**Hand-over after the customer visit: foldable mini camera quadcopter**

The customer runs toy and gadget shops. They want a small quadcopter for beginners that goes in a coat pocket or school bag and sends live pictures to a phone. They plan on 300,000 a year.

**Use**
- It flies indoors and in still, dry air outdoors. It carries no payload.
- It flies for 10 minutes (0.17 h) on a charge, from one 3.7 V lithium cell, drawing 15 W on average.
- At 3.7 V, full throttle must lift at least 1.4 times its own weight.
- It weighs 125 g at most, ready to fly.
- One camera looks ahead. The user sets it by hand anywhere from level to straight down, and it stays there. A second camera always looks down.
- Pictures go to the phone by Wi-Fi. A 2.4 GHz handset steers.

**Handling**
- Folded, with the blades on, it fits a pouch 145 x 100 x 65 mm inside.
- A child folds and opens it without tools, with no more than 5 N at the end of an arm. Nothing may fold in flight.
- It stands level on a table with the lower lens clear.
- A blade that hits a hand or chair leg must give way. Parents replace blades with a small screwdriver.
- The battery comes out without tools while the craft lies on its back. That must not switch it on.
- The battery charges on its own from a micro-USB lead. Fingers working at it must not be able to press on the cell.
- Clip-on blade guards are sold separately and hook on under each rotor.

**Maker**
A toy moulder with hand assembly lines. Moulds open in one direction, with side slides where needed. The benches have small presses and screwdrivers, and nobody there measures and matches pieces.

## Design

Axes: x runs aft, y to the right and z up, as it flies.

## What 125 g and ten minutes ask for

I plan on 100 g. The walls I want could bring it to 112 g, so I size the lift for that: 1.4 x 112 = 157 g, or 39 g a rotor. I aim for 45 g (0.44 N).

Ten minutes at 15 W is 2.5 Wh. A 750 mAh cell holds 0.75 x 3.7 = 2.8 Wh and measures 42 x 25 x 8 mm.

Ideal rotor power rises as the diameter falls, so I want the largest rotors that stow. At 118 mm across, 45 g needs 1.8 W ideally. I allow 3.6 W at the shaft, which is 4.6 mN·m at 7,400 rpm.

## Four long arms in a small pouch

| Folding | Result | Verdict |
|---|---|---|
| One level, front and rear arms side by side | Each outer 21 mm pod lies beside an inner arm, whose side is 35 mm out: 2 x (35 + 21) = 112 mm wide | Misses 100 mm |
| One level, hinges at the corners, arms end to end | Half of 145 mm leaves about 54 mm of arm; that is less than the rotor's 59 mm radius, so each rotor sweeps over its own corner of the body | Loses lift, and crowds camera and battery |
| Two levels, arms passing each other | 73.5 and 77 mm arms | Chosen |

The front arms lie 25.3 mm above the rear ones. They fold rearward through 116°, the rear ones forward through 118.5°. Each arm's centre line passes 5.7 mm outside its hinge, so the folded arm lies beside the body. Open, the rotor centres are 167 mm apart in front, 170 mm behind and 142 mm lengthwise, which leaves 23 mm between discs.

The height difference sets the landing gear: 30.6 mm legs under the front pods and 5.3 mm feet under the rear ones.

## Turning a big rotor with a small motor

The motor is a bought 8 x 16 mm coreless one: 48,000 rpm free, 0.55 ohm. Its constant is 3.7 V / 5,030 rad/s = 0.74 mN·m per ampere.

| Drive | Result | Verdict |
|---|---|---|
| Direct, 118 mm rotor | 4.6 / 0.74 = 6.2 A; it stalls at 6.7 A | Fails |
| Direct, 60 mm rotor | About twice the power for the same lift | Misses ten minutes |
| Motor upright, spur gears | Can and shaft stand 20.5 mm against a 17.2 mm pod; two levels add at least 6.6 mm | Uses most of the pouch's spare height, if it fits at all |
| Motor lying in the arm, crown wheel | Pod stays low | Chosen |

A 9-tooth pinion turns a 45-tooth wheel, module 0.3. At 1.6 A the motor gives 1.6 x 0.74 x 5 = 5.9 mN·m before losses, against 4.6 needed. Hover takes 2.9, inside the 3.5 I allow continuously. Full throttle is for short bursts.

A crown wheel needs its height held. Lift runs from hub to shaft, from the shaft's head into the wheel, and from the wheel's hub onto the lower bush's flange. That one face sets the mesh. The rotor hub is pressed down onto a 0.15 mm forked feeler on the upper bush, so end play comes out right without measuring anything.

## Arms that the rotors try to fold

Each rotor turns so that its reaction, 4.6 mN·m, pushes its arm toward folded. Friction alone gives no definite end position, so grooved leaves moulded into the top shell catch a lobe on the arm at both ends and press it onto its stop. I expect at least 75 mN·m in front and 40 behind. The rear leaves are shorter, so the lobes sink only 0.3 mm into them, against 0.5 in front.

Lift bends a hinge post by 0.44 N x 77 mm = 34 N·mm. At its weakest, 5.46 mm outside and 3.1 inside, that is 34 / 14 = 2.4 MPa. ABS yields near 40, which leaves room for a threefold peak at the sharp shoulder.

## Blades, cameras and battery

- **Blades** hang loose on posts 5.3 mm from the axis and swing 116° each way. Spin throws them straight. Two screws free a pair.
- **Nose camera** turns on two trunnions, each in a squeezed O-ring, so it stays at any angle. I expect about 40 mN·m of friction; the housing's weight needs well under 1.
- **Battery** slides in from the tail, since the belly holds the lower camera and video board. A sprung tongue catches 0.8 mm deep. It stops after 1.9 mm on a bridge, short of the cell. Two strips of double-sided tape hold the cell to its seat, and the lid stands 0.9 mm above it; a foam pad between them would pass every squeeze of the lid on to the cell.
- **Power button** lies 0.05 mm below the roof.

## Pieces and how they are made

At 300,000 a year every rigid plastic piece earns a mould. Walls are 0.9 to 1.1 mm, mostly with 0.75° of draft.

| Pieces | Material | Process | What it asks |
|---|---|---|---|
| Shells, belly cover, grille, button | ABS | Injection moulding | Undercuts opened by windows or slides |
| Arms and covers, four of each | ABS | Injection moulding | Arms open downward; left and right need separate moulds |
| Hubs, caps, camera housing, battery case and lid | ABS | Injection moulding | Snap hooks reached by windows or slides |
| Light covers | Blue PC | Injection moulding | The top cover's barbs draw sideways; a slide forms the tail cover's lamp socket |
| Blades, two hands | PP | Injection moulding | Thin, tough section |
| Pinion | PA6 | Injection moulding | Gate on the axis |
| Crown wheel | Acetal | Injection moulding | Teeth and thrust face in one mould half |
| Rotor shaft | Stainless steel 304 | Cold heading, knurling, grinding | Steps down toward one end |
| Three boards | FR4 | Etching, reflow | 0.8 mm thick |
| Barometer pad; pull tab and cell tapes | Foam; PET | Die cutting | Flat shapes |

Bought: motors, bronze bushes, cell, cameras and ribbons, connectors, switch, three 3 mm lamps, O-rings and 44 tapping screws of 1.4 mm.

## Current and wires

Full throttle draws 6.8 A. The battery plug has two 4 A contacts a pole, so each carries 3.4 A if they share evenly. The controller limits each motor to 2 A and the total to 7.5 A, or 3.75 A a contact; a split worse than 53 to 47 then overloads one. The split must be measured before release, and a stronger plug chosen if it is worse.

Motor leads run inside the arm, rise through the hinge ring and keep a loop of slack for folding. Ribbons join both cameras to the video board. Each radio has a 30 mm wire aerial, a quarter wave at 2.4 GHz.

## Assembly and repair

1. Press pinions onto motors and wheels onto shafts.
2. Press bushes into the arm, lay in motor and shaft, press on the hub over the feeler, and screw on the cover. Add blades and cap.
3. Build the belly cover with video board and cameras, and screw it to the lower body.
4. Set the arms on their posts, fit flight board, grille and tail light, and solder the leads. The brief lists no soldering irons, so the maker must say whether the lines have them.
5. Close the top shell with eight screws from below and slide in the battery.

An arm's cover rings the hinge post, so the shells must be opened and the arm lifted off before its five screws free the cover. A new motor also means pulling off the rotor hub, since the crown wheel lies under the pinion, and soldering the leads.

## Against the brief

| Target | Verdict |
|---|---|
| Pouch 145 x 100 x 65 mm | Met: 127 x 88 x 55 mm with the blades trailed along the arms; 81 mm wide over the pods |
| 125 g | 100 g planned, perhaps 112; to be weighed |
| 10 minutes at 15 W | To be tested; it uses 90 % of the cell |
| Lift 1.4 times weight at 3.7 V | 180 / 112 = 1.6 expected; to be tested |
| Camera level to straight down, and stays | Stops at 0 and 90° met; friction to be tested |
| Fixed downward camera | Met |
| Wi-Fi picture, 2.4 GHz control | To be tested |
| Folding under 5 N; no folding in flight | To be tested |
| Stands level, lens clear | Met: 3 mm under the belly |
| Blades give way; small screwdriver | Met |
| Battery out without tools, on its back, without switching on | Met on a flat table: the button already lies below the roof, and another 0.3 mm is free before the switch. A cushion or knee can press deeper; for that the button must be sunk further, which isn't in the model yet |
| Micro-USB charging on its own | Met; at 0.25 A it takes over 3 hours |
| Cell out of reach | Not shown at the latch: its 0.9 mm bridge lies 0.2 mm under the cell, and the bend under a hard pinch is still to be worked out. Missed at the lid under a hard squeeze. The lid stands 0.9 mm clear of the cell, but its 1 mm roof rests on walls 26 mm apart and bends about 0.055 mm per newton, so 0.9 / 0.055 = 16 N brings it down onto the cell. A hard pinch is 50 N or more. Before release the lid and the case's floor must be made stiff enough to keep clear at that, with room for the cell to swell; this and the tape's hold are to be tested on the changed pack. The model doesn't have the stiffer lid and floor yet |
| Guards hook on | Hooks met, two under each pod; their hold is to be tested with a guard, which isn't drawn |
| No measuring and matching | Met for end play, by the feeler; open for the gear mesh, see below |

Weak spots I accept, except the second, which stays open:
- The rear arms hold about half as firmly as the front ones.
- The wheel may stand only 0.06 / tan 34.5° = 0.087 mm too high before its teeth bind at the rim, against an expected spread of 0.08. That is too close for a guess: before release the teeth need more backlash, or moulded arms must prove a smaller spread.
- Lift falls almost with the square of voltage. At 3.2 V it is about 140 g, so the last minutes climb poorly.

design.py (build123d, millimetres) builds the pieces and their assembly, and ends with product, the parts list, where each made piece names the folder of its shop programs. Its other words: bodies: what moves as one, the first standing still; joins: how the copies of a body hold; joints: a tree, each at 0 in the pose drawn; stops: copies that meet at the end of a range; couples: gears, screws, belts and cables; followers: pushed along until they touch; cables: drawn only; order: each copy with the way it comes from, and how far; show: about six seconds of the product at work; bends: pressed aside as the other moves; in_place: wound, tied or threaded where it sits; limbs: a latch, tab or flap that bends as part of its piece; yearly: how many are made in a year; spec: the ratings, loads, sizes and flows of such a product; drives: what moves each axis; tools: tool points with their payload; balances: it walks, flies, swims or balances. Part 1 of 3:

FILE: design.py
"""Folding camera quadcopter."""

import functools
import math

from build123d import *


# ---- Moulding
WALL, ARM_WALL = 1.1, 1.0  # shells and arms
THIN = 0.9  # arm covers, battery case
SLOPE = math.tan(math.radians(0.75))  # draft
PILOT, PILOT_DEPTH = 1.1, 4.5  # for the 1.4 tapping screws
CLEAR = 1.6
RECESS = 3.1  # round a screw's head
BOSS = 3.2

# ---- Arms: x along the arm from its hinge, y toward the side it folds to, z up from its underside
OFFSET = 5.7  # the centre line passes outside the hinge
ARM_HALF = 5.8
ROOT_LOW, ROOT_TOP, COLLAR_TOP = 4.4, 11.2, 13.2
STEP_AT, STEP_RUN, STEP_SKEW = 17.0, 3.7, 0.6
CREST, NECK = 17.3, 13.3  # the arm's height at the step and at the pod
EYE_R, COLLAR_R, POST_D, EYE_BORE = 5.6, 3.9, 5.5, 5.65
HINGE_FLOOR, HUB_LOW = ROOT_LOW - 0.2, 5.4
SEAT_D, HINGE_PLAY = 8.4, 0.1  # the eye turns between the post's shoulder and the top shell
SPIGOT_D, SPIGOT_L = 2.9, 1.0  # the top shell's pilots in the posts
HEEL = [(-3.0, -4.4), (7.0, -OFFSET - ARM_HALF)]
THROAT = [(9.5, ARM_HALF - OFFSET), (3.4, 4.2)]
ARM_SCREWS = (13.2, 42.0)
LEAD_D, LEAD_R, LEAD_ANGLE, LEAD_HOLE = 0.8, 4.3, 8, (1.6, 2.4)  # the motor leads, AWG 28, and where they leave the eye
LOBE_R, LOBE_FLARE, PRELOAD, SEAT_OFF = 0.5, 25, 0.4, 0.2  # detent: a lobe sinks into the leaf's groove, less deep in the short rear leaves, and stays on one flank
PAIRS = {  # hinge, height, length, angle open, angle of folding; the detent's side, its lobes' radius and heights, how deep they sink and on what flank, and its leaf's thickness, width, root and angle of bending
    "front": dict(end=-1, x=-21.8, y=21.2, z=28.3, length=73.5, open=62.0, fold=116.0, detent=270, lobe=6.6, lobe_z=(ROOT_LOW + THIN, 7.9), sink=0.5, flank=53, leaf=(1.5, 9.0), root=19.4, bend=4.5),
    "rear": dict(end=1, x=36.3, y=21.6, z=3.0, length=77.0, open=59.5, fold=118.5, detent=345, lobe=4.9, lobe_z=(ROOT_TOP - 0.1, COLLAR_TOP), sink=0.3, flank=45, leaf=(1.2, 7.0), root=20.2, bend=5.5),
}
CORNERS = {"front left": ("front", -1), "front right": ("front", 1), "rear left": ("rear", -1), "rear right": ("rear", 1)}

# ---- Pods, from the rotor's axis
POD_R, POD_TIP, POD_STEP = 10.5, 12.5, 8.8
DRUM_R, DRUM_LEDGE, POD_TOP = 9.3, 14.7, 17.2
EAR, EAR_D, EAR_STEP, EAR_TOP = (-11.3, 6.5), 4.4, 10.0, 12.0
TIP_SCREW, OIL_HOLE = 10.3, -8.0
POD_SCREWS = [(TIP_SCREW, 0), EAR, (EAR[0], -EAR[1])]
TOP_VENTS, COVER_VENTS = (-18.0, -22.8, -27.6), (-15.4, -22.4)
FOOT_D, FOOT_H, CLIP_X, CLIP_Y = 5.5, 3.0, -3.7, 5.6
GROUND = -2.3  # front legs and rear feet end here, 3 under the belly's lowest point
COVER_LIP, COVER_TAB_X = 1.2, 30.0  # locate a cover in its arm
LEG_AT, LEG_ROOT, LEG_TIP, LEG_WALL = 5.7, (6.2, 12.8), (5.0, 7.4), 1.0

# ---- Drive: the motor lies in the arm, between its vents, and turns a crown wheel in the pod
MODULE, PINION_TEETH, WHEEL_TEETH, SHIFT = 0.3, 9, 45, 0.3
BACKLASH, TIP_CLEAR = 0.12, 0.14  # in flight; the wheel may then stand 0.1 too high
RATIO = WHEEL_TEETH / PINION_TEETH
GEAR_Z, WHEEL_WEB, WHEEL_RIM, WHEEL_HUB, WHEEL_BOSS = 2.4, 1.0, (6.7, 7.7), 3.6, (4.5, 1.0)
PINION_FACE, PINION_GAP = 4.6, 0.7
MOTOR_D, MOTOR_L, MOTOR_SHAFT, MOTOR_SHAFT_L, MOTOR_X, MOTOR_Z = 8.0, 16.0, 1.0, 4.5, 10.2, 6.3
SADDLES = (-12.6, -25.1)
SHAFT_D, SHAFT_Z, SHAFT_HEAD = 1.47, 2.0, (2.4, 0.5)
GEAR_SEAT, HUB_SEAT = (1.6, 3.0), (1.2, 3.6)  # across and long; the hub's knurl, 1.35 over its crests, passes gear and bushes untouched
BUSH_BORE, BUSH_D, BUSH_L, BUSH_FLANGE = 1.5, 3.0, 2.5, (4.0, 0.5)
TUBE_Z = (5.8, 17.6)  # the bearing tube's ends, on which the flanges seat
PRESS, CRUSH = 0.04, 0.09  # interference of a plain seat, and across the motor's saddles
END_PLAY = 0.07  # each way; lift raises the shaft by this. It is set at assembly: the hub is pressed down onto a forked feeler of 0.15 on the upper bush

# ---- Rotors
HUB_Z, HUB_T, HUB_W, HUB_H, CAP_T = 19.8, 1.0, 6.0, 3.4, 1.2
HUB_NECK = HUB_Z - TUBE_Z[1] - BUSH_FLANGE[1] - END_PLAY  # down to the upper bush
TIP_ROOM = 0.5  # over the shaft's tip, so that it never bottoms in the hub
SHAFT_L = HUB_Z + HUB_H - THIN - TIP_ROOM - SHAFT_Z
PIVOT, PIVOT_D, HUB_BOSS, BLADE_EYE = 5.3, 3.2, 3.5, 2.2
BLADE_SWING = 180 - math.degrees(math.asin((HUB_W + HUB_BOSS) / 2 / PIVOT))  # until the root meets the hub's boss
BLADE_Z = HUB_Z + (HUB_T + HUB_H) / 2
BLADE_L = 54.0
BLADE_PLAN = [(0, -2.6), (4.4, -2.9, 2), (13.2, -7.9, 9), (BLADE_L - 0.4, -3.0, 2.6), (BLADE_L + 0.3, 3.8, 2.6), (13.5, 5.9, 12), (4.4, 2.9, 2), (0, 2.6)]
BLADE_ROWS = [(-14, 0, 0.05), (-4, 1, 0.1), (6, 9, 0.5), (16, 17, 1.3), (26, 20, 1.7), (36, 20.5, 1.9), (46, 20, 2.0), (56, 19, 2.0), (66, 17, 2.0)]  # station, pitch, camber over a chord of 18
BLADE_DROOP = 0.016
ROTOR_POSE = {"front left": (-32, 23, 113), "front right": (42, -42, -87), "rear left": (0, -5, -109), "rear right": (-30, 7, -96)}  # hub, blade, blade

# ---- Body; outlines are the right half, with corner radii
FRONT, REAR = PAIRS["front"], PAIRS["rear"]
PLATE = 2.2  # floor under the hinge posts
SHOULDER_Z, LUG_Z = (p["z"] + HINGE_FLOOR - PLATE for p in (FRONT, REAR))
SEAM_HIGH, SEAM_LOW = (p["z"] + ROOT_TOP + 0.3 for p in (FRONT, REAR))
BELLY_Z, TUB_HALF, TUB_FRONT, CHIN_Z, TAIL_Z = 4.2, 15.6, -34.0, 27.0, 25.0
FLOOR_Z, BAY_HALF = BELLY_Z + WALL, TUB_HALF - WALL
NOSE = [(-63.3, 0, 100), (-62.9, 10, 30), (-61.5, 17.2, 5), (-55, 23.9, 6), (-50.3, 25.7, 10), (-25, 27.6, 40), (-12.7, 28.1, 3), (-4.7, 19.9, 1)]
LUG = [(22.8, 19.7, 1), (29.6, 28.6, 3), (34.6, 28.6, 8), (44.8, 26.1, 3), (51.3, 16.9, 1.6)]
TAIL = [(23, 19.15), (51.3, 17.6, 4), (55.6, 14.4, 2.5)]
UNDERSIDE = [(-70, SHOULDER_Z + 6.8), (-47, SHOULDER_Z), (8, SHOULDER_Z), (21.2, LUG_Z), (70, LUG_Z)]
SEAM = [(-90, SEAM_HIGH), (11, SEAM_HIGH), (22.5, SEAM_LOW), (49.3, SEAM_LOW), (52.3, TAIL_Z), (90, TAIL_Z)]
ROOF = [(-66, 46.7), (-48, 49.2), (-28, 50), (-8, 49.7), (12, 48.6), (32, 46.1), (46, 42.6), (58, 38)]
PANEL_HALF, CROWN, FACET, CREASE_BLEND, ROOF_BLEND = 15.0, 0.5, 0.4, 4.0, 1.0
CHIN = [(-58.7, 10.8, 0.8), (-55, 16.6, 1.5), (-25, 16.6, 2)], [(-60.9, 9.2, 0.8), (-55.6, 17.6, 1.5), (-25, 17.6, 2)]  # at its foot and at its root
LOUVRES, LOUVRE_PITCH = 5, 1.25
SEAM_KEYS = (-2.5, 7.0), (2.2,)  # ribs of the lower body and of the top shell that reach past the seam
SHELL_SCREWS = [(-43, 23.3), (-51, 21.6)]
SHELL_SCREW_Z = SEAM_HIGH - 3.0
GRILLE_WINDOW = [(21, 38.4), (22.8, SEAM_HIGH), (21.8, 43.7), (14, 45.5)]
TONGUE, GRILLE_RIB_X = (37.3, 46.0), -60.7  # the grille's, behind the shells
LAMP_AT = (-54.2, 19.0, 41.3)
LAMP_POCKET = [(15.6, 39.0), (20.7, 39.0), (22, 40), (21.2, 43.2), (18.2, 44.1)]
HONEYCOMB, CELL_PITCH = [(14.8, 39.0), (17.4, 44.2), (14, 44.9)], (2.7, 1.7)
BUTTON_X, BUTTON_R, BUTTON_NECK, BUTTON_TOP = 0.4, 4.2, (6.0, 4.6), 49.2
BUTTON_SCREW, BUTTON_TAB_Z, BUTTON_GAP = BUTTON_X - 14, 44.3, 0.3
STRIP_X, STRIP_SIZE = 21.0, (22.0, 3.4)
STRIP_DEPTH, STRIP_RIB, STRIP_HOOK_Z = 1.3, 7.4, 40.0  # its seat on two ribs
TAIL_LIGHT_X, TAIL_LIGHT_HALF = 52.9, 12.8
TAIL_PEG, PEG_D, GLUE_GAP, TAIL_RIB_Y, TAIL_LAMP_AT = (47.4, 13.0), 1.4, 0.08, 9.0, (47.5, 0, 23.4)
VENT_PITCH = 3.3
WINDOW = (39.4, 49.8, 11.2, 14.85)  # under the lips that keep the battery's tail down
GUIDE_X, GUIDE_Y, GUIDE_RAMP = (-12.4, -1.5, 3.5), 11.8, 2.0  # the funnel for its nose: front, throat and mouth
BULKHEAD_TOP = 17.0

# ---- Belly cover and cameras
COVER_Z, COVER_WALL, COVER_REAR, COVER_HALF, LENS_BOSS_Z = 1.5, 1.0, 9.4, 15.2, 0.7
COVER_NOTCHES, NOTCH_SIZE = (-19.0, -6.3), (6.5, 1.9)
LENS_X, COVER_SCREW, COVER_PEG = -19.2, 13.5, (6.3, 13.0)
TAB_Z, TAB_T, BELLY_CAMERA_TOP = 1.9, 1.2, 5.5
BELLY_OPENING = (-32.4, 8.4, 8.7)  # over the video board
TILT_X, TILT_Z, TILT = -51.5, 17.5, 90
CAMERA, CAMERA_WALL, BARREL_D = (14.0, 19.6, 15.0), 1.1, 5.5
BEZEL_T, TRUNNION_D, TRUNNION_END = 1.5, 4.0, 14.4
BEZEL_HOOK_Z, TILT_CORD, TILT_RING_Y, SQUEEZE = -3.5, 1.0, 10.65, 0.2
CHEEK = (10.2, 12.6)
CHEEK_SCREW = (-46.0, 14.7)
RIBBON_W, RIBBON_T, RIBBON_Z = 9.0, 0.15, 3.95

# ---- Battery
PACK_X, PACK_HALF, PACK_Z, PACK_SEAM, PACK_TOP = (-13.5, 51.5), 14.25, 6.3, 16.4, 20.5
PACK_PLAY = 0.15  # under the lips, and on each side of the nose
LATCH_ROOT, LATCH_END, LATCH_HALF, LATCH_T, LATCH_TRAVEL = 26.0, 49.6, 6.0, (2.1, 1.3), 1.9
TUNNEL_Z, BRIDGE_X = PACK_Z + LATCH_T[1] + LATCH_TRAVEL, 46.6  # the bridge between latch and cell is the latch's stop
CATCH_X, OVERTRAVEL = 41.0, 0.5  # the barb drops in this far before the pack is home
CELL, CELL_SEAT = (42.0, 25.0, 8.0), TUNNEL_Z + THIN
CELL_TAPE, TAPE_AT = (23.6, 1.8, 0.2), (36.8, 7.1)  # a strip on each ledge beside the latch; none on the bridge
CELL_AT = (28.0, 0, CELL_SEAT + CELL_TAPE[2])
CONTACT_PITCH, CONTACT = 2.54, 0.64
LIP_Z, CHARGE_LAMP = PACK_TOP + PACK_PLAY, (0.9, -9.5)
LID_T, LID_HOOK_Y, LID_HOOK_Z, LID_BARB, BARB = 1.0, 8.3, 14.9, 0.4, 0.5

# ---- Boards
BOARD_T = 0.8
FLIGHT_Z, FLIGHT_SCREWS = 24.0, [(-22.0, 10.5), (25.0, 16.0)]
FLIGHT_PLAN = [(-25.5, 13.6, 1.5), (21, 13.6, 1), (22.8, 17.9, 1.5), (27.2, 17.9, 1.5), (29, 13.6, 1), (32, 13.6, 1.5)]
HEADER_X, SWITCH_H = -15.6, 13.0
LEAD_PADS = {"front left": (-15.2, -12), "front right": (-15.2, 12), "rear left": (18, -12), "rear right": (18, 12), "left lamp": (-7.7, -12), "right lamp": (-7.7, 12), "tail lamp": (29.4, -7)}
LEAD_BORE, LINK_AT = 0.8, (-22.0, 0)
BAROMETER_AT = (8.5, -9.5)
FLIGHT_AERIAL = (30.2, 6.0)
VIDEO_Z, VIDEO_PLAN, VIDEO_PEGS = 2.6, [(-32.2, 12, 1), (3, 12, 1), (4.6, 10.4, 1), (8, 10.4, 1)], [(-29.5, -9.8), (1.2, 9.8)]
LINK_PADS = [(-26.2 + 2 * k, 7.2) for k in range(4)]
VIDEO_AERIAL = (6.4, -7.0)
AERIAL_GROOVE = (-2.5 * VENT_PITCH, BELLY_Z - 0.45)  # y and z of the aerial's end, in the outer groove of the belly's panel
RIBBON_SOCKETS = (-31.4, -9.2)
PACK_BOARD_Z, PACK_PLAN = 13.0, [(-12.3, 12.9, 1), (5.5, 12.9, 1)]
FLIGHT_TOP, VIDEO_TOP, PACK_BOARD_TOP = FLIGHT_Z + BOARD_T, VIDEO_Z + BOARD_T, PACK_BOARD_Z + BOARD_T
CONTACT_Z = PACK_BOARD_TOP + CONTACT_PITCH / 2
USB_X, USB_MOUTH, CELL_PADS = -2.5, 13.9, [(3.7, -4), (3.7, 8.3)]
SOCKET_PINS_X = PACK_X[0] + 10.2

HEIGHT = FRONT["z"] + HUB_Z + HUB_H + CAP_T
ON_BACK = Pos(0, 0, HEIGHT) * Rot(180, 0, 0)
UP = Rot(180, 0, 0)  # a screw driven from below
SIDES = (-1, 1)
CUT, KEEP = Mode.SUBTRACT, Mode.INTERSECT


# ================================================================ Drafted features


def both(half):
    """A whole outline from its right half."""
    return [*half, *((p[0], -p[1], *p[2:]) for p in half[::-1] if p[1])]


def mirrored(points):
    """Each point on both sides."""
    return [(x, s * y) for x, y in points for s in SIDES]


def rect(x0, x1, y0, y1, r=0):
    return [(x0, y0, r), (x1, y0, r), (x1, y1, r), (x0, y1, r)]


def oval(x, y, length, width):
    return rect(x - length / 2, x + length / 2, y - width / 2, y + width / 2, 0.47 * min(length, width))


def outline(points, z=0.0, inset=0.0):
    """A closed wire through corners (x, y, radius), moved in by inset."""
    p = [Vector(q[0], q[1], z) for q in points]
    hand = math.copysign(1, sum(p[k - 1].cross(p[k]).Z for k in range(len(p))))
    ends = []
    for k, q in enumerate(points):
        a, b = (p[k] - p[k - 1]).normalized(), (p[(k + 1) % len(p)] - p[k]).normalized()
        turn = math.atan2(a.cross(b).Z, a.dot(b))
        left = Vector(-a.Y - b.Y, a.X + b.X).normalized()
        corner = p[k] + left * (hand * inset / math.cos(turn / 2))
        if len(q) > 2 and q[2]:
            r = max(q[2] - inset * hand * math.copysign(1, turn), 0.2)
            run = r * abs(math.tan(turn / 2))
            ends.append((corner - a * run, corner + left * math.copysign(r / math.cos(turn / 2) - r, turn), corner + b * run))
        else:
            ends.append((corner,))
    edges = []
    for last, this in zip(ends[-1:] + ends, ends):
        edges.append(Edge.make_line(last[-1], this[0]))
        if len(this) == 3:
            edges.append(Edge.make_three_point_arc(*this))
    return Wire(edges)


def prism(points, z0, z1, inset=0.0, true_at=None, slope=SLOPE):
    """An outline drawn from z0 to z1, narrowing by the draft; it has its size at z0 or at true_at."""
    at, way = z0 if true_at is None else true_at, math.copysign(slope, z1 - z0)
    return Solid.make_loft([outline(points, z, inset + way * (z - at)) for z in (z0, z1)], ruled=True)


def plate(points, z0, z1, inset=0.0):
    return Solid.extrude(Face(outline(points, z0, inset)), (0, 0, z1 - z0))


def across(points, y0, y1, inset=0.0, skew=0.0):
    """An outline in x and z, drawn along y."""
    return Solid.extrude(Face(outline(points, -y0, inset)).rotate(Axis.X, 90), (skew * (y1 - y0), y1 - y0, 0))


def along(points, x0, x1, inset=0.0):
    """An outline in y and z, drawn along x."""
    return Solid.extrude(Plane.YZ * Face(outline(points, x0, inset)), (x1 - x0, 0, 0))


def section(half):
    """A whole outline in y and z from its right half."""
    return [*half, *((-p[0], *p[1:]) for p in half[::-1])]


def rod(x, y, z0, z1, d):
    return Solid.make_cylinder(d / 2, abs(z1 - z0), Plane((x, y, min(z0, z1))))


def taper(x, y, z0, z1, d, d1=None):
    """A boss or cored hole, d across at z0, narrowing by the draft or to d1."""
    d1 = d - 2 * SLOPE * abs(z1 - z0) if d1 is None else d1
    return Solid.make_cone(d / 2, d1 / 2, abs(z1 - z0), Plane((x, y, z0), x_dir=(1, 0, 0), z_dir=(0, 0, z1 - z0)))


def pilot(x, y, z0, z1):
    """A tapping screw's hole with its lead-in."""
    return [taper(x, y, z0, z1, PILOT), taper(x, y, z0, z0 + math.copysign(0.2, z1 - z0), 1.4, PILOT - 0.04)]


def polar(r, angle):
    return r * math.cos(math.radians(angle)), r * math.sin(math.radians(angle))


def turned(points, angle):
    c, s = polar(1, angle)
    return [(x * c - y * s, x * s + y * c) for x, y in points]


def other_hand(part):
    with BuildPart() as piece:
        add(part)
        mirror(about=Plane.XZ, mode=Mode.REPLACE)
    return piece.part


def at_hinge(pair, side, points):
    """Points given from a hinge, x away from the body's middle and y outward, in the body's coordinates."""
    return [(pair["x"] + pair["end"] * x, side * (pair["y"] + y)) for x, y in points]


HINGES = [(pair, side) for pair in (FRONT, REAR) for side in SIDES]


# ================================================================ Arms


def arm_plan(length):
    return [*HEEL, (length - 4, -OFFSET - ARM_HALF), (length - 4, ARM_HALF - OFFSET), (*THROAT[0], 5), THROAT[1]]


def pod_plan(length):
    """The egg: a round gear room drawn out to the tip screw."""
    half = [(-POD_R, POD_R * 0.414, POD_R - 0.1), (-POD_R * 0.414, POD_R, POD_R - 0.1), (POD_R * 0.36, POD_R, POD_R - 0.3), (POD_TIP, 4.0, 7)]
    return [(length + x, y - OFFSET, r) for x, y, r in both(half)]


def stepped(profile, inset=0.0):
    """A side outline, given at the arm's outer face, drawn across it along the slanted step."""
    reach = 12
    return across([(x - STEP_SKEW * reach, z) for x, z in profile], -OFFSET - ARM_HALF - reach, reach + 5, inset, STEP_SKEW)


def step_line(z):
    return [(-40, ROOT_LOW + z), (STEP_AT + 0.6 * z, ROOT_LOW + z), (STEP_AT + STEP_RUN + 0.6 * z, z), (130, z)]


def under_arm(z):
    """All below the arm's stepped underside, raised by z."""
    return stepped([*step_line(z), (130, -40), (-40, -40)])


@functools.cache
def arm_skin(length, inset=0.0):
    """Beam, eye and pod as one solid that runs on below the rim."""
    rim, low = ROOT_LOW + THIN, -1 - inset
    ramp = STEP_AT + 0.2 * inset
    roof = stepped([(-30, -9), (-30, ROOT_TOP), (ramp - 1, ROOT_TOP), (ramp + STEP_RUN, CREST), (length - 14, NECK), (110, NECK), (110, -9)], inset)
    with BuildPart() as skin:
        add(prism(arm_plan(length), low, 25, inset, rim))
        add(taper(0, 0, low, 25, 2 * (EYE_R - 0.95 * inset + SLOPE * (rim - low))))
        add(roof, mode=KEEP)
        if not inset:
            fillet([e for e in skin.edges() if e.length > 20 and e.center().Z > NECK], 0.8)
        add(prism(pod_plan(length), low, POD_STEP - inset, inset, THIN))
        with BuildSketch(Plane.XZ.offset(OFFSET)):
            r = DRUM_R - inset
            drum = [(0, 2), (r, 2), (r - 0.2, DRUM_LEDGE - inset), (r - 0.7, DRUM_LEDGE - inset), (r - 0.75, POD_TOP - 1.1 - inset / 2), (r - 2.2 + inset / 2, POD_TOP - inset), (0, POD_TOP - inset)]
            Polygon(*[(length + x, z) for x, z in drum], align=None)
        revolve(axis=Axis((length, -OFFSET, 0), (0, 0, 1)))
    return skin.part


def motor_cradle(length):
    """Two saddles that pinch the can, and a stop before and behind it."""
    face, y = length - MOTOR_X, -OFFSET
    ribs = [prism(rect(length + x - 0.6, length + x + 0.6, y - 7, y + 7), CREST, MOTOR_Z - 1.5) for x in SADDLES]
    ribs += [prism(rect(x0, x1, y - 0.65, y + 0.65), POD_TOP, MOTOR_Z + 2.3, true_at=MOTOR_Z + 2.3) for x0, x1 in ((face + 0.1, length - 2), (face - MOTOR_L - 1.3, face - MOTOR_L - 0.1))]
    half = (MOTOR_D - CRUSH) / 2
    can = along([(y - half, 0), (y + half, 0), (y + half, MOTOR_Z + MOTOR_D / 2, half - 0.01), (y - half, MOTOR_Z + MOTOR_D / 2, half - 0.01)], face - MOTOR_L, face)
    return [(rib & arm_skin(length, ARM_WALL / 2)) - can for rib in ribs]


def lobes(pair):
    """One lobe lies in the leaf's groove when the arm is open, the other when it is folded; each stops short of the middle, so that the flank presses the arm onto its stop."""
    r, top = pair["lobe"] - LOBE_R, pair["lobe_z"][1]
    short = math.degrees(SEAT_OFF / r)
    lead_in = taper(0, 0, top - 3, top, 2 * (pair["lobe"] + 2.4), 2 * (pair["lobe"] - 0.6))
    apex, flare = r + LOBE_R / math.sin(math.radians(LOBE_FLARE)), math.tan(math.radians(LOBE_FLARE))
    lobe = plate(both([(r - 0.9, (apex - r + 0.9) * flare), (apex, 0, LOBE_R)]), *pair["lobe_z"]) & lead_in
    return [lobe.rotate(Axis.Z, pair["detent"] - pair["open"] - a) for a in (-short, pair["fold"] + short)]


@functools.cache
def arm(name):
    pair = PAIRS[name]
    length, roof = pair["length"], POD_TOP - THIN / 2
    with BuildPart() as part:
        add(arm_skin(length))
        add([taper(length + x, y - OFFSET, 0, top, d) for x, y in POD_SCREWS[1:] for top, d in ((EAR_STEP, EAR_D), (EAR_TOP, BOSS + 0.2))])
        add(arm_skin(length, ARM_WALL) - [taper(length + x, y - OFFSET, EAR_TOP - 1, -3, EAR_D - 0.6) for x, y in POD_SCREWS[1:]], mode=CUT)
        add(taper(length + TIP_SCREW, -OFFSET, POD_STEP - 0.4, 0, BOSS + 0.2))
        add(under_arm(THIN), mode=CUT)
        # Bearing tube, which stands out of the drum as a low boss
        add([*(taper(length, -OFFSET, roof, z, BUSH_D + 2.4) for z in TUBE_Z), *motor_cradle(length)])
        add(taper(length, -OFFSET, TUBE_Z[0], TUBE_Z[1] - BUSH_L + 0.1, BUSH_D - 0.5), mode=CUT)
        for z, way in zip(TUBE_Z, (1, -1)):
            add([rod(length, -OFFSET, z, z + way * BUSH_L, BUSH_D - PRESS), taper(length, -OFFSET, z, z + way * 0.25, BUSH_D + 0.3, BUSH_D - 0.1)], mode=CUT)
        # Hinge hub, tied by ribs to the wall that meets the stop
        add(taper(0, 0, ROOT_TOP - 0.5, HUB_LOW, 2 * (EYE_R - 0.6)))
        add([taper(0, 0, ROOT_TOP - 0.5, COLLAR_TOP, 2 * COLLAR_R), *lobes(pair)])
        x, wall = ARM_SCREWS[0], 0.5 - OFFSET - ARM_HALF
        for rib in ([(3, -3.2), (x, -OFFSET - 0.6), (x, -OFFSET + 0.6), (3, -2)], rect(x - 0.6, x + 0.6, wall, -OFFSET)):
            add(prism(rib, ROOT_TOP - 0.5, ROOT_LOW + 2))
        add([taper(0, 0, HUB_LOW, COLLAR_TOP, EYE_BORE), taper(0, 0, HUB_LOW, HUB_LOW + 0.3, EYE_BORE + 0.4, EYE_BORE - 0.1)], mode=CUT)
        add(prism(oval(COLLAR_R + LEAD_HOLE[0] / 2 + 0.05, 0, *LEAD_HOLE), HUB_LOW - 0.1, ROOT_TOP + 0.1, true_at=ROOT_TOP - 2).rotate(Axis.Z, LEAD_ANGLE), mode=CUT)
        # Screw bosses and vents
        for x, low, floor in zip(ARM_SCREWS, (ROOT_LOW + 1.9, 1.9), (ROOT_TOP - ARM_WALL - 0.1, 1.9 + PILOT_DEPTH)):
            add(taper(x, -OFFSET, CREST, low, BOSS + 0.2) & arm_skin(length, THIN / 2))
            add(pilot(x, -OFFSET, low, floor), mode=CUT)
        for (x, y), top in zip(POD_SCREWS, (POD_STEP, EAR_TOP, EAR_TOP)):
            add(pilot(length + x, y - OFFSET, THIN, top - 1.5), mode=CUT)
        add([plate(oval(length + x, y - OFFSET, 3.0, 2.1), NECK - 1.5, CREST) for x, y in mirrored((x, 2.5) for x in TOP_VENTS)], mode=CUT)
    return part.part


def clip_window(length, side, z):
    y = side * CLIP_Y - OFFSET
    return plate(rect(length + CLIP_X, length + CLIP_X + 3.7, y - 1.8, y + 1.8), z, THIN)


def leg_skin(inset=0.0):
    """Under a front pod, down to the level of the rear feet."""
    x, y = FRONT["length"] + LEG_AT, -OFFSET
    return Solid.make_loft([outline(oval(x, y, *LEG_ROOT), THIN if inset else 0.1, inset), outline(oval(x + 0.2, y, *LEG_TIP), 1.4 * inset + GROUND - FRONT["z"], inset)], ruled=True)


def cover_fittings(length):
    """Saddles that shut the motor in from below, and the lips that locate the cover in pod and beam."""
    top, fit = THIN + COVER_LIP, ARM_WALL + 0.08
    can = Pos(length - MOTOR_X, -OFFSET, MOTOR_Z) * Rot(0, -90, 0) * rod(0, 0, 0, MOTOR_L, MOTOR_D - PRESS)
    saddles = [prism(rect(length + x - 0.6, length + x + 0.6, -OFFSET - 4, 4 - OFFSET), THIN - 0.1, MOTOR_Z - 2.4) - can for x in SADDLES]
    lips = (prism(pod_plan(length), THIN - 0.1, top, fit, THIN, 0.15) - plate(pod_plan(length), 0, 3, fit + 1.05)) & plate(rect(length - 5.5, length + 5, -20, 20), 0, 3)
    tabs = [prism(rect(COVER_TAB_X - 2.5, COVER_TAB_X + 2.5, s * (ARM_HALF - fit) - OFFSET, s * (ARM_HALF - fit - 1.2) - OFFSET), THIN - 0.1, top, 0, THIN, 0.15) for s in SIDES]
    return [*saddles, *lips.solids(), *tabs]


@functools.cache
def arm_cover(name):
    length, foot = PAIRS[name]["length"], FOOT_H if name == "front" else REAR["z"] - GROUND
    with BuildPart() as part:
        add([plate(arm_plan(length), -1, 8, 0.06), rod(0, 0, -1, 8, 2 * EYE_R - 0.12), plate(pod_plan(length), -1, 8)])
        add([rod(length + x, y - OFFSET, -1, 8, EAR_D) for x, y in POD_SCREWS[1:]])
        add(under_arm(THIN), mode=KEEP)
        add(under_arm(0), mode=CUT)
        add(rod(0, 0, 0, 8, SEAT_D + 0.6), mode=CUT)
        add(cover_fittings(length))
        for x, z in zip(ARM_SCREWS, (ROOT_LOW, 0)):
            add(rod(x, -OFFSET, z + 0.1, z + 1.9, RECESS + 2 * THIN))
            add([rod(x, -OFFSET, z, z + 1, RECESS), rod(x, -OFFSET, z, z + 2, CLEAR)], mode=CUT)
        # Foot, and the two clips for a blade guard
        add(taper(length, -OFFSET, 0.1, -foot, FOOT_D))
        fillet(part.edges().group_by(Axis.Z)[0], 0.4)
        add(taper(length, -OFFSET, THIN, THIN - foot, FOOT_D - 2 * THIN), mode=CUT)
        for s in SIDES:
            hook = [(-1.2, 0.1), (-1.2, -2.4, 0.5), (2.6, -2.4, 0.3), (2.6, -1.3), (0, -1.3), (0, 0.1)]
            add(across([(length + CLIP_X + x, *rest) for x, *rest in hook], s * (CLIP_Y - 1.6) - OFFSET, s * (CLIP_Y + 1.6) - OFFSET))
            add(clip_window(length, s, 0), mode=CUT)
        if name == "front":
            add(leg_skin())
            fillet(part.edges().group_by(Axis.Z)[0], 0.6)
            add([leg_skin(LEG_WALL), rod(length + LEG_AT + 0.2, -OFFSET, GROUND - FRONT["z"], -10, CLEAR)], mode=CUT)
        add([rod(length + x, y - OFFSET, 0, THIN, CLEAR) for x, y in [*POD_SCREWS, (OIL_HOLE, 0)]], mode=CUT)
        add([plate(oval(length + x, y - OFFSET, 3.6, 2.2), 0, THIN) for x, y in mirrored((x, 1.85) for x in COVER_VENTS)], mode=CUT)
    return part.part


def make_front_left_arm():
    return arm("front")


def make_front_right_arm():
    return other_hand(arm("front"))


def make_rear_left_arm():
    return other_hand(arm("rear"))


def make_rear_right_arm():
    return arm("rear")


def make_front_left_cover():
    return arm_cover("front")


def make_front_right_cover():
    return other_hand(arm_cover("front"))


def make_rear_left_cover():
    return other_hand(arm_cover("rear"))


def make_rear_right_cover():
    return arm_cover("rear")


# ================================================================ Drive and rotor


PITCH_R = MODULE * PINION_TEETH / 2
BASE_R = PITCH_R * math.cos(math.radians(20))
TIP_R, ROOT_R = PITCH_R + MODULE * (0.95 + SHIFT), PITCH_R - MODULE * (1.25 - SHIFT)


def half_tooth(r):
    """Half the angle of a pinion's tooth at radius r, in radians: an involute of 20 degrees."""
    press = math.radians(20)
    involute = lambda a: math.tan(a) - a
    thick = MODULE * (math.pi / 2 + 2 * SHIFT * math.tan(press)) - BACKLASH / 3
    return thick / (2 * PITCH_R) + involute(press) - involute(math.acos(BASE_R / r))


def pinion_outline():
    """The first tooth stands on +x."""
    half = lambda r: math.degrees(half_tooth(max(r, BASE_R)))
    step, edges = 360 / PINION_TEETH, []
    for a in (k * step for k in range(PINION_TEETH)):
        for s in SIDES:
            edges.append(Edge.make_three_point_arc(*(polar(r, a + s * half(r)) for r in (BASE_R, (BASE_R + TIP_R) / 2, TIP_R))))
            edges.append(Edge.make_line(*(polar(r, a + s * half(r)) for r in (ROOT_R, BASE_R))))
        edges.append(Edge.make_line(polar(TIP_R, a - half(TIP_R)), polar(TIP_R, a + half(TIP_R))))
        edges.append(Edge.make_line(polar(ROOT_R, a + half(ROOT_R)), polar(ROOT_R, a + step - half(ROOT_R))))
    return Face(Wire.combine(edges)[0])


def make_pinion():
    """Nylon, which bears the stretch on the motor's smooth shaft; it is pressed on until the shaft bottoms in its blind bore."""
    with BuildPart() as pinion:
        extrude(pinion_outline(), PINION_FACE, dir=(0, 0, 1))
        add(rod(0, 0, PINION_FACE + PINION_GAP - MOTOR_SHAFT_L, PINION_FACE, MOTOR_SHAFT - PRESS), mode=CUT)
        add(taper(0, 0, PINION_FACE, PINION_FACE - 0.3, MOTOR_SHAFT + 0.3, MOTOR_SHAFT - 0.1), mode=CUT)
    return pinion.part


def tooth_gap(radius):
    """At each radius the crown wheel is the rack that rolls on the pinion there; under the pinion's tip the gap runs on straight."""
    r, axis = radius / RATIO, MOTOR_Z - GEAR_Z - END_PLAY
    half = lambda depth: r * half_tooth(r) + BACKLASH / 2 + (r - min(depth, TIP_R)) * math.tan(math.acos(BASE_R / r))
    depths = (ROOT_R, TIP_R, TIP_R + TIP_CLEAR)
    return Wire.make_polygon([(radius, s * half(depth), axis - depth) for s in SIDES for depth in depths[::-s]])


def make_main_gear():
    """A crown wheel, teeth up. It is pressed down onto the shaft's head; lift draws its hub against the lower bush's flange, which sets the depth of mesh."""
    (inner, outer), top = WHEEL_RIM, MOTOR_Z - GEAR_Z - END_PLAY - ROOT_R - TIP_CLEAR
    gap = Solid.make_loft([tooth_gap(inner - 0.05), tooth_gap((inner + outer) / 2), tooth_gap(outer + 0.05)])
    seat, bore = SHAFT_Z - GEAR_Z, GEAR_SEAT[0] - PRESS
    with BuildPart() as gear:
        add(rod(0, 0, 0, top, 2 * outer))
        add(rod(0, 0, WHEEL_WEB, top, 2 * inner), mode=CUT)
        with PolarLocations(0, WHEEL_TEETH):
            add(gap, mode=CUT)
        with PolarLocations(4.4, 5):
            Hole(1.1)
        add([rod(0, 0, 0, TUBE_Z[0] - BUSH_FLANGE[1] - END_PLAY - GEAR_Z, WHEEL_HUB), rod(0, 0, -WHEEL_BOSS[1], 0, WHEEL_BOSS[0])])
        add([rod(0, 0, -WHEEL_BOSS[1], seat, SHAFT_HEAD[0] + 0.2), taper(0, 0, seat, seat + 0.25, bore + 0.3, bore - 0.05)], mode=CUT)
        Hole(bore / 2)
    return gear.part


def shaft_profile(stock=0.0):
    """Radius and height: head, gear seat, journal (with its stock for grinding), hub seat."""
    (head, height), (gear, gear_l), (hub, hub_l), r = SHAFT_HEAD, GEAR_SEAT, HUB_SEAT, SHAFT_D / 2 + stock
    return [(0, -height), (head / 2 - 0.15, -height), (head / 2, 0.15 - height), (head / 2, 0), (gear / 2, 0), (gear / 2, gear_l), (r, gear_l + 0.2),
            (r, SHAFT_L - hub_l - 0.3), (hub / 2, SHAFT_L - hub_l), (hub / 2, SHAFT_L - 0.15), (hub / 2 - 0.15, SHAFT_L), (0, SHAFT_L)]


def make_rotor_shaft():
    """Stepped down toward its tip, so that nothing is forced over the journal; both seats are knurled."""
    with BuildPart() as shaft:
        with BuildSketch(Plane.XZ):
            Polygon(*shaft_profile(), align=None)
        revolve(axis=Axis.Z)
    return shaft.part


def make_bush():
    """The flange's seat on z = 0."""
    flange, thick = BUSH_FLANGE
    with BuildPart() as bush:
        add([rod(0, 0, 0, BUSH_L - thick, BUSH_D), rod(0, 0, -thick, 0, flange)])
        chamfer(bush.edges().group_by(Axis.Z)[-1], 0.15)
        Hole(BUSH_BORE / 2)
    return bush.part


def o_ring(bore, cord):
    """Drawn round, though it sits squeezed by a fifth."""
    with BuildPart() as ring:
        Torus((bore + cord) / 2, cord / 2)
    return ring.part


def make_tilt_ring():
    return o_ring(TRUNNION_D, TILT_CORD)


def motor_can():
    """Its face on z = 0, the shaft toward -z."""
    with BuildPart() as can:
        add(rod(0, 0, 0, MOTOR_L, MOTOR_D))
        fillet(can.edges().group_by(Axis.Z)[0], 0.4)
        add(rod(0, 0, -0.25, 0, 2.5))
        add([rod(0, 0, MOTOR_L - 0.3, MOTOR_L, MOTOR_D - 1), rod(0, 0, -0.25, MOTOR_L - 2, MOTOR_SHAFT + 0.06)], mode=CUT)
    return can.part


def motor_shaft():
    with BuildPart() as shaft:
        add(rod(0, 0, -MOTOR_SHAFT_L, MOTOR_L - 2.05, MOTOR_SHAFT))
        chamfer(shaft.edges().group_by(Axis.Z)[0], 0.1)
    return shaft.part


def make_motor_can_a():
    return motor_can()


def make_motor_can_b():
    return motor_can()


def make_motor_shaft_a():
    return motor_shaft()


def make_motor_shaft_b():
    return motor_shaft()


def make_hub():
    bore = HUB_SEAT[0] - PRESS / 2
    with BuildPart() as hub:
        with BuildSketch():
            SlotCenterToCenter(2 * PIVOT, HUB_W)
        extrude(amount=HUB_T)
        add([rod(x, 0, 0, HUB_H, d) for x, d in ((-PIVOT, PIVOT_D), (0, HUB_BOSS), (PIVOT, PIVOT_D))])
        add(rod(0, 0, -HUB_NECK, 0, HUB_BOSS + 0.3))
        add([rod(0, 0, -HUB_NECK, HUB_H - THIN, bore), taper(0, 0, -HUB_NECK, 0.35 - HUB_NECK, bore + 0.5, bore - 0.05)], mode=CUT)
        for s in SIDES:
            add(pilot(s * PIVOT, 0, HUB_H, 0), mode=CUT)
    return hub.part


def make_hub_cap():
    with BuildPart() as cap:
        with BuildSketch():
            SlotCenterToCenter(2 * PIVOT, HUB_W)
        extrude(amount=CAP_T)
        fillet(cap.edges().group_by(Axis.Z)[-1], 0.4)
        with Locations((-PIVOT, 0, CAP_T), (PIVOT, 0, CAP_T)):
            CounterBoreHole(CLEAR / 2, 1.4, 0.5)
        Hole(1.0)
    return cap.part


def blade_line(x, pitch, camber, lift, edge_lift):
    """Three points of the cambered section, lifted at the middle and at the edges."""
    rise = math.tan(math.radians(pitch))
    return [Vector(x, y - 1, y * rise - x * BLADE_DROOP + (edge_lift - camber * 0.4 if y else lift + camber * 0.6)) for y in (-9, 0, 9)]


@functools.cache
def blade():
    """Leading edge at +y: it turns anticlockwise."""
    sections = []
    for row in BLADE_ROWS:
        t = 0.55 - row[0] / 400
        top, under = blade_line(*row, t, 0.2), blade_line(*row, -t, -0.2)
        sections.append(Wire([Edge.make_three_point_arc(*top), Edge.make_line(top[2], under[2]), Edge.make_three_point_arc(*under[::-1]), Edge.make_line(under[0], top[0])]))
    with BuildPart() as part:
        add(Solid.make_loft(sections))
        add(plate(BLADE_PLAN, -5, 5), mode=KEEP)
        add(plate(both([(-HUB_W / 2, HUB_W / 2, HUB_W / 2 - 0.05), (5.5, HUB_W / 2, 8), (10.6, 1.3, 1.5)]), -BLADE_EYE / 2, BLADE_EYE / 2))
        Hole(PIVOT_D / 2 + 0.1)
    return part.part


def make_blade_b():
    return blade()


def make_blade_a():
    return other_hand(blade())


# ================================================================ Shells


def under_seam():
    return across([*SEAM, (90, -30), (-90, -30)], -60, 60)


@functools.cache
def lower_skin(inset=0.0):
    """Tray, battery tub and chin as one solid that runs on above the seam."""
    top = 46 + inset
    with BuildPart() as skin:
        add(across([*UNDERSIDE, (70, 60), (-70, 60)], -40, 40, inset))
        for s in SIDES:  # the bevels that lift the nose's corners
            bevel = along([(s * y, z) for y, z in ((-4, -2), (16, 8), (16, -2))], -30, 14)
            add(Pos(-45, s * 20.8, SHOULDER_Z + 1.12 * inset) * Rot(0, 0, s * 33) * bevel, mode=CUT)
        tub = along(section([(TUB_HALF - 1.6, BELLY_Z), (TUB_HALF, BELLY_Z + 1.6), (TUB_HALF + 0.35, 39)]), -40, 60, inset)
        add(tub & across([(TUB_FRONT, 0), (70, 0), (70, 50), (TUB_FRONT - 0.8, 50)], -20, 20, inset))
        add(Solid.make_loft([outline(both(plan), z, inset) for plan, z in zip(CHIN, (CHIN_Z + inset, 38))], ruled=True))
        add(prism(both(NOSE + LUG), top, 0, inset, SEAM_HIGH), mode=KEEP)
    return skin.part


def arm_slot(pair, side):
    """The way of an arm's root; the slot's two ends are its stops."""
    way = [*turned([*HEEL, (30, HEEL[1][1])], pair["open"]), *turned([(36, 0)], pair["open"] + 45), *turned([(30, THROAT[0][1]), (0, THROAT[0][1])], pair["open"] + pair["fold"])]
    return prism(at_hinge(pair, side, way), pair["z"] + 22, pair["z"] + HINGE_FLOOR, 0, pair["z"] + ROOT_LOW + THIN)


def grille_window(inset=0.0):
    return along(section(GRILLE_WINDOW), -70, -53, inset)


def battery_mouth():
    return along(section([(BAY_HALF - 0.9, FLOOR_Z), (BAY_HALF, FLOOR_Z + 0.9), (BAY_HALF + 0.26, 30)]), 45, 60)


def lip_window(side):
    return prism(rect(WINDOW[0], WINDOW[1], side * WINDOW[2], side * WINDOW[3]), 3, LIP_Z)


def guide_line(lift=0.0):
    """In x and z: the underside of the lips over the battery's nose, which opens toward the tail."""
    front, throat, mouth = GUIDE_X
    return [(front - 1, LIP_Z + lift), (throat, LIP_Z + lift), (mouth + 1, LIP_Z + lift + GUIDE_RAMP * (mouth + 1 - throat) / (mouth - throat))]


def guide_window(side):
    """The room under a nose lip, open to the belly; its outer face is the funnel's cheek."""
    (front, throat, mouth), inner, outer = GUIDE_X, GUIDE_Y - 0.4, PACK_HALF + PACK_PLAY
    plan = [(front - 0.5, inner), (mouth + 0.5, inner), (mouth + 0.5, outer + 0.12), (throat, outer), (front - 0.5, outer)]
    return prism([(x, side * y) for x, y in plan], 3, 25, 0, PACK_SEAM) & across([(front - 1, 0), *guide_line(), (mouth + 1, 0)], -20, 20)


def nose_guide(side):
    front, _, mouth = GUIDE_X
    cheek = prism(rect(front, mouth, side * (PACK_HALF - 0.1), side * (TUB_HALF - 0.4)), FLOOR_Z + 1, 25, 0, 25)
    lip = plate(rect(front, mouth, side * GUIDE_Y, side * (TUB_HALF - 0.4)), LIP_Z, 25)
    return (cheek + lip) & across([(front - 1, 0), *guide_line(WALL), (mouth + 1, 0)], -20, 20)


def seam_key(x, side, root, other):
    """A rib that stands on one shell's floor at height root, and reaches past the seam inside the other's wall, which runs to the corner other."""
    (x0, y0, _), (x1, y1, *_) = NOSE[-1], other
    wall, way = y0 + (y1 - y0) * (x - x0) / (x1 - x0) - WALL, math.copysign(1, SEAM_HIGH - root)
    rib = prism(rect(x - 0.6, x + 0.6, side * (wall - 1.9), side * (wall + 0.45)), root, SEAM_HIGH, 0, SEAM_HIGH)
    return rib + prism(rect(x - 0.6, x + 0.6, side * (wall - 1.9), side * (wall - 0.08)), SEAM_HIGH, SEAM_HIGH + 1.6 * way, slope=0.15)


def belly_opening(top):
    x0, x1, half = BELLY_OPENING
    return plate(rect(x0, x1, -half, half, 1.5), 3, top)


def body_screws():
    """Place and the height of the head's seat, for the screws that close the shells."""
    return [(p["x"], s * p["y"], p["z"] + COLLAR_TOP - 7.0) for p, s in HINGES] + [(x, y, SHELL_SCREW_Z) for x, y in mirrored(SHELL_SCREWS)]


def head_recess(x, y, z):
    return taper(x, y, z - 7, z, RECESS + 0.2)

def make_lower_body():
    with BuildPart() as body:
        add(lower_skin())
        add(lower_skin(WALL), mode=CUT)
        add(under_seam(), mode=KEEP)
        add([grille_window(), battery_mouth()], mode=CUT)
        # Hinge posts on thick pads, the buttresses of the stops, and screw bosses
        for pair, s in HINGES:
            floor = pair["z"] + HINGE_FLOOR
            add(plate(at_hinge(pair, s, [(-7.5, -5.8), (3, -5.8), (3, -4.4), (9, -4.4), (9, 9), (-7.5, 9)]), floor - PLATE + 0.7, floor) & lower_skin(WALL / 2))
            add(prism(at_hinge(pair, s, turned([(3.5, -8), (12, -6), (16, -12.9), (6.3, -12.9), (2.4, -9.7)], pair["open"])), floor - PLATE + 0.7, pair["z"] + ROOT_TOP + 0.3) & lower_skin(WALL / 2))
            add(arm_slot(pair, s), mode=CUT)
            x, y, top = pair["x"], s * pair["y"], pair["z"] + COLLAR_TOP
            add([taper(x, y, floor - 0.1, top, POST_D), rod(x, y, floor - 0.1, pair["z"] + HUB_LOW - HINGE_PLAY, SEAT_D)])
            add(rod(x, y, top, top - SPIGOT_L - 0.2, SPIGOT_D + 0.08), mode=CUT)
        add([seam_key(x, s, SHOULDER_Z + 0.6, TAIL[0]) for x in SEAM_KEYS[0] for s in SIDES])
        add([taper(x, y, SHOULDER_Z, SEAM_HIGH, RECESS + 2) & lower_skin(WALL / 2) for x, y in mirrored(SHELL_SCREWS[:1])])
        add([taper(x, y, SHOULDER_Z, SHELL_SCREW_Z + 1.2, RECESS + 2) & lower_skin(WALL / 2) for x, y in mirrored(SHELL_SCREWS[1:])])
        add([rod(x, y, SHELL_SCREW_Z, SEAM_HIGH, BOSS + 0.2) for x, y in mirrored(SHELL_SCREWS[1:])])
        for x, y, z in body_screws():
            add([head_recess(x, y, z), taper(x, y, z - 1, z + 8, CLEAR + 0.1)], mode=CUT)
        for s in SIDES:
            # Battery bay: wall, lip with the tail light's peg, funnel, rail and front stop
            add(along([(s * y, z) for y, z in ((BAY_HALF, LUG_Z + 0.3), (TUB_HALF + 0.4, LUG_Z + 0.3), (TUB_HALF + 0.23, LIP_Z + WALL), (BAY_HALF + 0.17, LIP_Z + WALL))], 12, 52)
                & prism(rect(12.5, 50.9, -20, 20), LUG_Z, 25) & lower_skin(WALL / 4))
            add(plate(rect(WINDOW[0] + 0.4, WINDOW[1] - 0.4, s * (WINDOW[2] + 0.4), s * 15.2), LIP_Z, LIP_Z + WALL))
            x, y, z = TAIL_PEG[0], s * TAIL_PEG[1], LIP_Z + WALL
            add([rod(x, y, z, z + 1.6, PEG_D), taper(x, y, z + 1.6, z + 2, PEG_D, PEG_D - 0.5), nose_guide(s)])
            add([lip_window(s), guide_window(s)], mode=CUT)
            add(plate(rect(PACK_X[0], 47, s * 9.9, s * 10.9), FLOOR_Z - 0.1, PACK_Z))
            add(prism(rect(PACK_X[0] - 1.2, PACK_X[0], s * 9.9, s * 15), FLOOR_Z - 0.1, 11))
            # Saddle over the camera's trunnion, and the rib behind the grille
            add(prism(rect(TILT_X - 4, TILT_X + 6.5, s * CHEEK[0], s * CHEEK[1]), CHIN_Z + 0.3, TILT_Z + 0.1))
            add(prism(rect(CHEEK_SCREW[0] - 1.7, CHEEK_SCREW[0] + 1.7, s * (CHEEK[0] + 1), s * (CHEEK_SCREW[1] + 1.7), 1.5), CHIN_Z + 0.3, TILT_Z))
            add(pilot(CHEEK_SCREW[0], s * CHEEK_SCREW[1], TILT_Z, TILT_Z + PILOT_DEPTH + 0.6), mode=CUT)
            add(prism(rect(GRILLE_RIB_X, -57, s * 6 - 0.7, s * 6 + 0.7), CHIN_Z + 0.5, SEAM_HIGH) & lower_skin(WALL / 2))
            add(prism(rect(LAMP_AT[0] + 0.1, LAMP_AT[0] + 1.3, s * (LAMP_AT[1] + 0.6), s * (LAMP_AT[1] + 3)), SHOULDER_Z + 1, LAMP_AT[2] + 1, true_at=LAMP_AT[2]) & lower_skin(WALL / 2))  # behind the lamp
            add(rod(COVER_PEG[0], s * COVER_PEG[1], COVER_Z + 0.7, BELLY_Z + 0.1, 1.5))
            add([rod(x, s * 10.4, VIDEO_Z + BOARD_T + 0.05, BELLY_Z + 0.1, 1.4) for x in (-25, -3)])  # on the video board
        add(trunnion_seat(), mode=CUT)
        add(plate(rect(TILT_X - 7.1, TILT_X - 5.8, -7, 7), TILT_Z + CAMERA[2] / 2 - 0.05, CHIN_Z + 0.3))  # stops the camera level
        for k in range(LOUVRES):  # of the chin
            rise, half = 1.0 + LOUVRE_PITCH * k, 9.8 - 0.2 * k
            add(plate(rect(-59.3 - 0.2 * rise, -58.2 - 0.2 * rise, -half, half), CHIN_Z + rise, CHIN_Z + rise + 0.65))
        for x, y in mirrored(FLIGHT_SCREWS):
            add(taper(x, y, FLOOR_Z - 0.1 if x < 0 else LUG_Z + 0.5, FLIGHT_Z, BOSS + 0.1))
            add(pilot(x, y, FLIGHT_Z, FLIGHT_Z - PILOT_DEPTH), mode=CUT)
        # Belly: ribbed panel with vents, the thumb's notch, the latch's catch, and the opening over the video board
        add(plate(both([(17, 8.3, 1), (19.6, 11, 1), (38.9, 11, 0.6)]), BELLY_Z - 0.75, BELLY_Z + 0.1, 0.1))
        add([plate(rect(16, 40, (k + 0.5) * VENT_PITCH - 0.35, (k + 0.5) * VENT_PITCH + 0.35), BELLY_Z - 1, BELLY_Z) for k in range(-3, 3)], mode=CUT)
        add([plate(oval(x, k * VENT_PITCH, 5.2, 1.2), 3, FLOOR_Z + 0.1) for x in (22, 30.1) for k in range(-2, 3)], mode=CUT)
        add(rod(52.6, 0, 3, PACK_Z + 0.1, 20.6), mode=CUT)
        add(across([(CATCH_X, FLOOR_Z - 0.1), (CATCH_X, PACK_Z - 0.1), (CATCH_X + 0.5, PACK_Z - 0.1), (CATCH_X + 1.25, FLOOR_Z + 0.2), (CATCH_X + 1.25, FLOOR_Z - 0.1)], -4, 4))
        # Bulkhead: it backs the battery's header and keeps the belly camera in
        add(prism(rect(HEADER_X - 3, HEADER_X - 2, -15, 15), FLOOR_Z - 0.1, BULKHEAD_TOP, 0, BULKHEAD_TOP) & lower_skin(WALL / 2))
        add(belly_opening(BELLY_CAMERA_TOP), mode=CUT)
        add(rod(COVER_SCREW, 0, TAB_Z + TAB_T, PACK_Z - 0.4, BOSS + 0.2))
        add(pilot(COVER_SCREW, 0, TAB_Z + TAB_T, PACK_Z), mode=CUT)
    return body.part


@functools.cache
def roof(drop=0.0):
    """All under the crowned middle panel and the two facets beside it."""
    if drop:
        return Pos(0, 0, -drop) * roof()
    sections = []
    for x, z in ROOF:
        p = [Vector(x, s * y, h) for s in SIDES for y, h in ((PANEL_HALF, z - CROWN), (34, z - CROWN - FACET * (34 - PANEL_HALF)), (34, -5))]
        face = Face(Wire([Edge.make_three_point_arc(p[0], (x, 0, z), p[3]), *(Edge.make_line(p[a], p[b]) for a, b in ((3, 4), (4, 5), (5, 2), (2, 1), (1, 0)))]))
        sections.append(face.fillet_2d(CREASE_BLEND, face.vertices().group_by(Axis.Z)[-1]).outer_wire())
    return Solid.make_loft(sections)


@functools.cache
def top_skin(inset=0.0):
    """Roof, sides and the caps over the rear hinges as one solid that runs on below the seam."""
    low = 10 - inset
    with BuildPart() as skin:
        add(prism(both(NOSE + TAIL), low, 55, inset, SEAM_HIGH))
        add(roof(inset * 1.05), mode=KEEP)
        if not inset:
            eaves = [e for f in skin.faces() if abs(f.normal_at().Z) < 0.1 for e in f.edges() if min(v.Z for v in e.vertices()) > 30]
            fillet(eaves, ROOF_BLEND)
        cap = prism(both([(19.9, 16.15), *LUG[1:]]), low + 0.5, 35, inset + SLOPE * (SEAM_HIGH - SEAM_LOW), SEAM_LOW)
        add(cap & along(section([(32, 0), (32, 19.9), (14, 30.4)]), 10, 60, inset))
    return skin.part


def leaf_face(pair):
    return pair["lobe"] - pair["sink"] - PRELOAD


def detent_leaf(pair, side):
    """A grooved leaf that hangs from the roof. It is drawn as moulded, into the lobe by its preload; 0.5 to 2 N at the pod click an arm out."""
    (thick, width), face = pair["leaf"], leaf_face(pair)
    tip, top = pair["z"] + pair["lobe_z"][0] + 0.3, 50
    sink, flank = pair["sink"], math.radians(pair["flank"])
    half = SEAT_OFF + LOBE_R / math.sin(flank) - (LOBE_R - sink) / math.tan(flank)
    groove = [(face + x, half - x / math.tan(flank)) for x in (-0.5, sink + 0.15)]
    place = lambda points: at_hinge(pair, side, turned(points, pair["detent"]))
    leaf = prism(place(both([(face, width / 2), (face + thick, width / 2)])), top, tip, 0, tip)
    return (leaf - plate(place(both(groove)), tip - 1, pair["z"] + pair["lobe_z"][1] + 0.3)) & top_skin(WALL / 2)


def button_key(z0, z1, inset=0.0):
    """The button's keyhole shape: a round cap with a neck toward the light strip."""
    length, width = BUTTON_NECK
    return taper(BUTTON_X, 0, z0, z1, 2 * (BUTTON_R - inset)) + prism(rect(BUTTON_X, BUTTON_X + length, -width / 2, width / 2, 0.5), z0, z1, inset)


def strip_seat():
    """The top light's window, down to the ribs that it lies on."""
    return plate(oval(STRIP_X, 0, *STRIP_SIZE), 40, 52) - roof(STRIP_DEPTH)


def make_top_shell():
    inside = top_skin(WALL / 2)
    with BuildPart() as shell:
        add(top_skin())
        add(top_skin(WALL), mode=CUT)
        add([under_seam(), grille_window()], mode=CUT)
        # Screw bosses with their pilots, detents, and the ribs on the tail light and behind the grille
        for pair, s in HINGES:
            x, y, z = pair["x"], s * pair["y"], pair["z"] + COLLAR_TOP
            add(taper(x, y, z + 16, z, BOSS + 0.7) & inside)
            for a in (75, 180, 285):  # ribs that bear on the arm's collar
                add(prism(at_hinge(pair, s, turned(both([(0, 0.55), (3.7, 0.55)]), pair["detent"] + a)), z + 14, z, true_at=z) & inside)
            add([rod(x, y, z, z + 0.3 - SPIGOT_L, SPIGOT_D), taper(x, y, z + 0.3 - SPIGOT_L, z - SPIGOT_L, SPIGOT_D, SPIGOT_D - 0.6)])
            add(pilot(x, y, z - SPIGOT_L, z + 3.55), mode=CUT)
            add(detent_leaf(pair, s))
        for x, y in mirrored(SHELL_SCREWS):
            add(prism(oval(x, y + math.copysign(1.5, y), BOSS + 0.2, BOSS + 3.2), 50, SEAM_HIGH) & inside)
            add(pilot(x, y, SEAM_HIGH, SHELL_SCREW_Z + 6.6), mode=CUT)
        for s in SIDES:
            add(prism(rect(TAIL_LIGHT_X - 0.8, 57, s * TAIL_RIB_Y - 0.55, s * TAIL_RIB_Y + 0.55), 45, TAIL_Z + 0.2, 0, TAIL_Z) & inside)
            add([seam_key(x, s, 50, LUG[0]) & inside for x in SEAM_KEYS[1]])
            add(prism(oval(STRIP_X + s * STRIP_RIB, 0, 1.2, 6), 50, STRIP_HOOK_Z, true_at=STRIP_HOOK_Z) & inside)
            add(prism(rect(GRILLE_RIB_X, -58, s * 6 - 0.65, s * 6 + 0.65), 50, 44) & inside)
        add(taper(BUTTON_SCREW, 0, 49.4, BUTTON_TAB_Z + WALL, BOSS + 0.1))
        add(pilot(BUTTON_SCREW, 0, BUTTON_TAB_Z + WALL, BUTTON_TAB_Z + PILOT_DEPTH), mode=CUT)
        add([button_key(45, 52, -0.25), strip_seat()], mode=CUT)
    return shell.part


def make_power_button():
    """A cap on a springy tab, with a pin down to the switch. It is flush with the roof, on which the craft lies for a change of battery."""
    with BuildPart() as button:
        add(button_key(BUTTON_TAB_Z, BUTTON_TOP + 2))
        add(roof(0.05), mode=KEEP)
        add(plate(rect(BUTTON_SCREW, BUTTON_X, -1.2, 1.2), BUTTON_TAB_Z, BUTTON_TAB_Z + WALL))
        add(button_key(BUTTON_TAB_Z, BUTTON_TOP - 1.2, WALL), mode=CUT)
        add([taper(BUTTON_X, 0, BUTTON_TOP - 1, FLIGHT_TOP + SWITCH_H + BUTTON_GAP, 2.4), rod(BUTTON_SCREW, 0, BUTTON_TAB_Z, BUTTON_TAB_Z + WALL, 4)])
        add(rod(BUTTON_SCREW, 0, 40, 50, CLEAR), mode=CUT)
    return button.part


def nose_band(front, back):
    """The nose's wall between two depths."""
    return (plate(both(NOSE), 30, 50, front) - plate(both(NOSE), 29, 51, back)) & plate(rect(-70, -52, -30, 30), 29, 51)
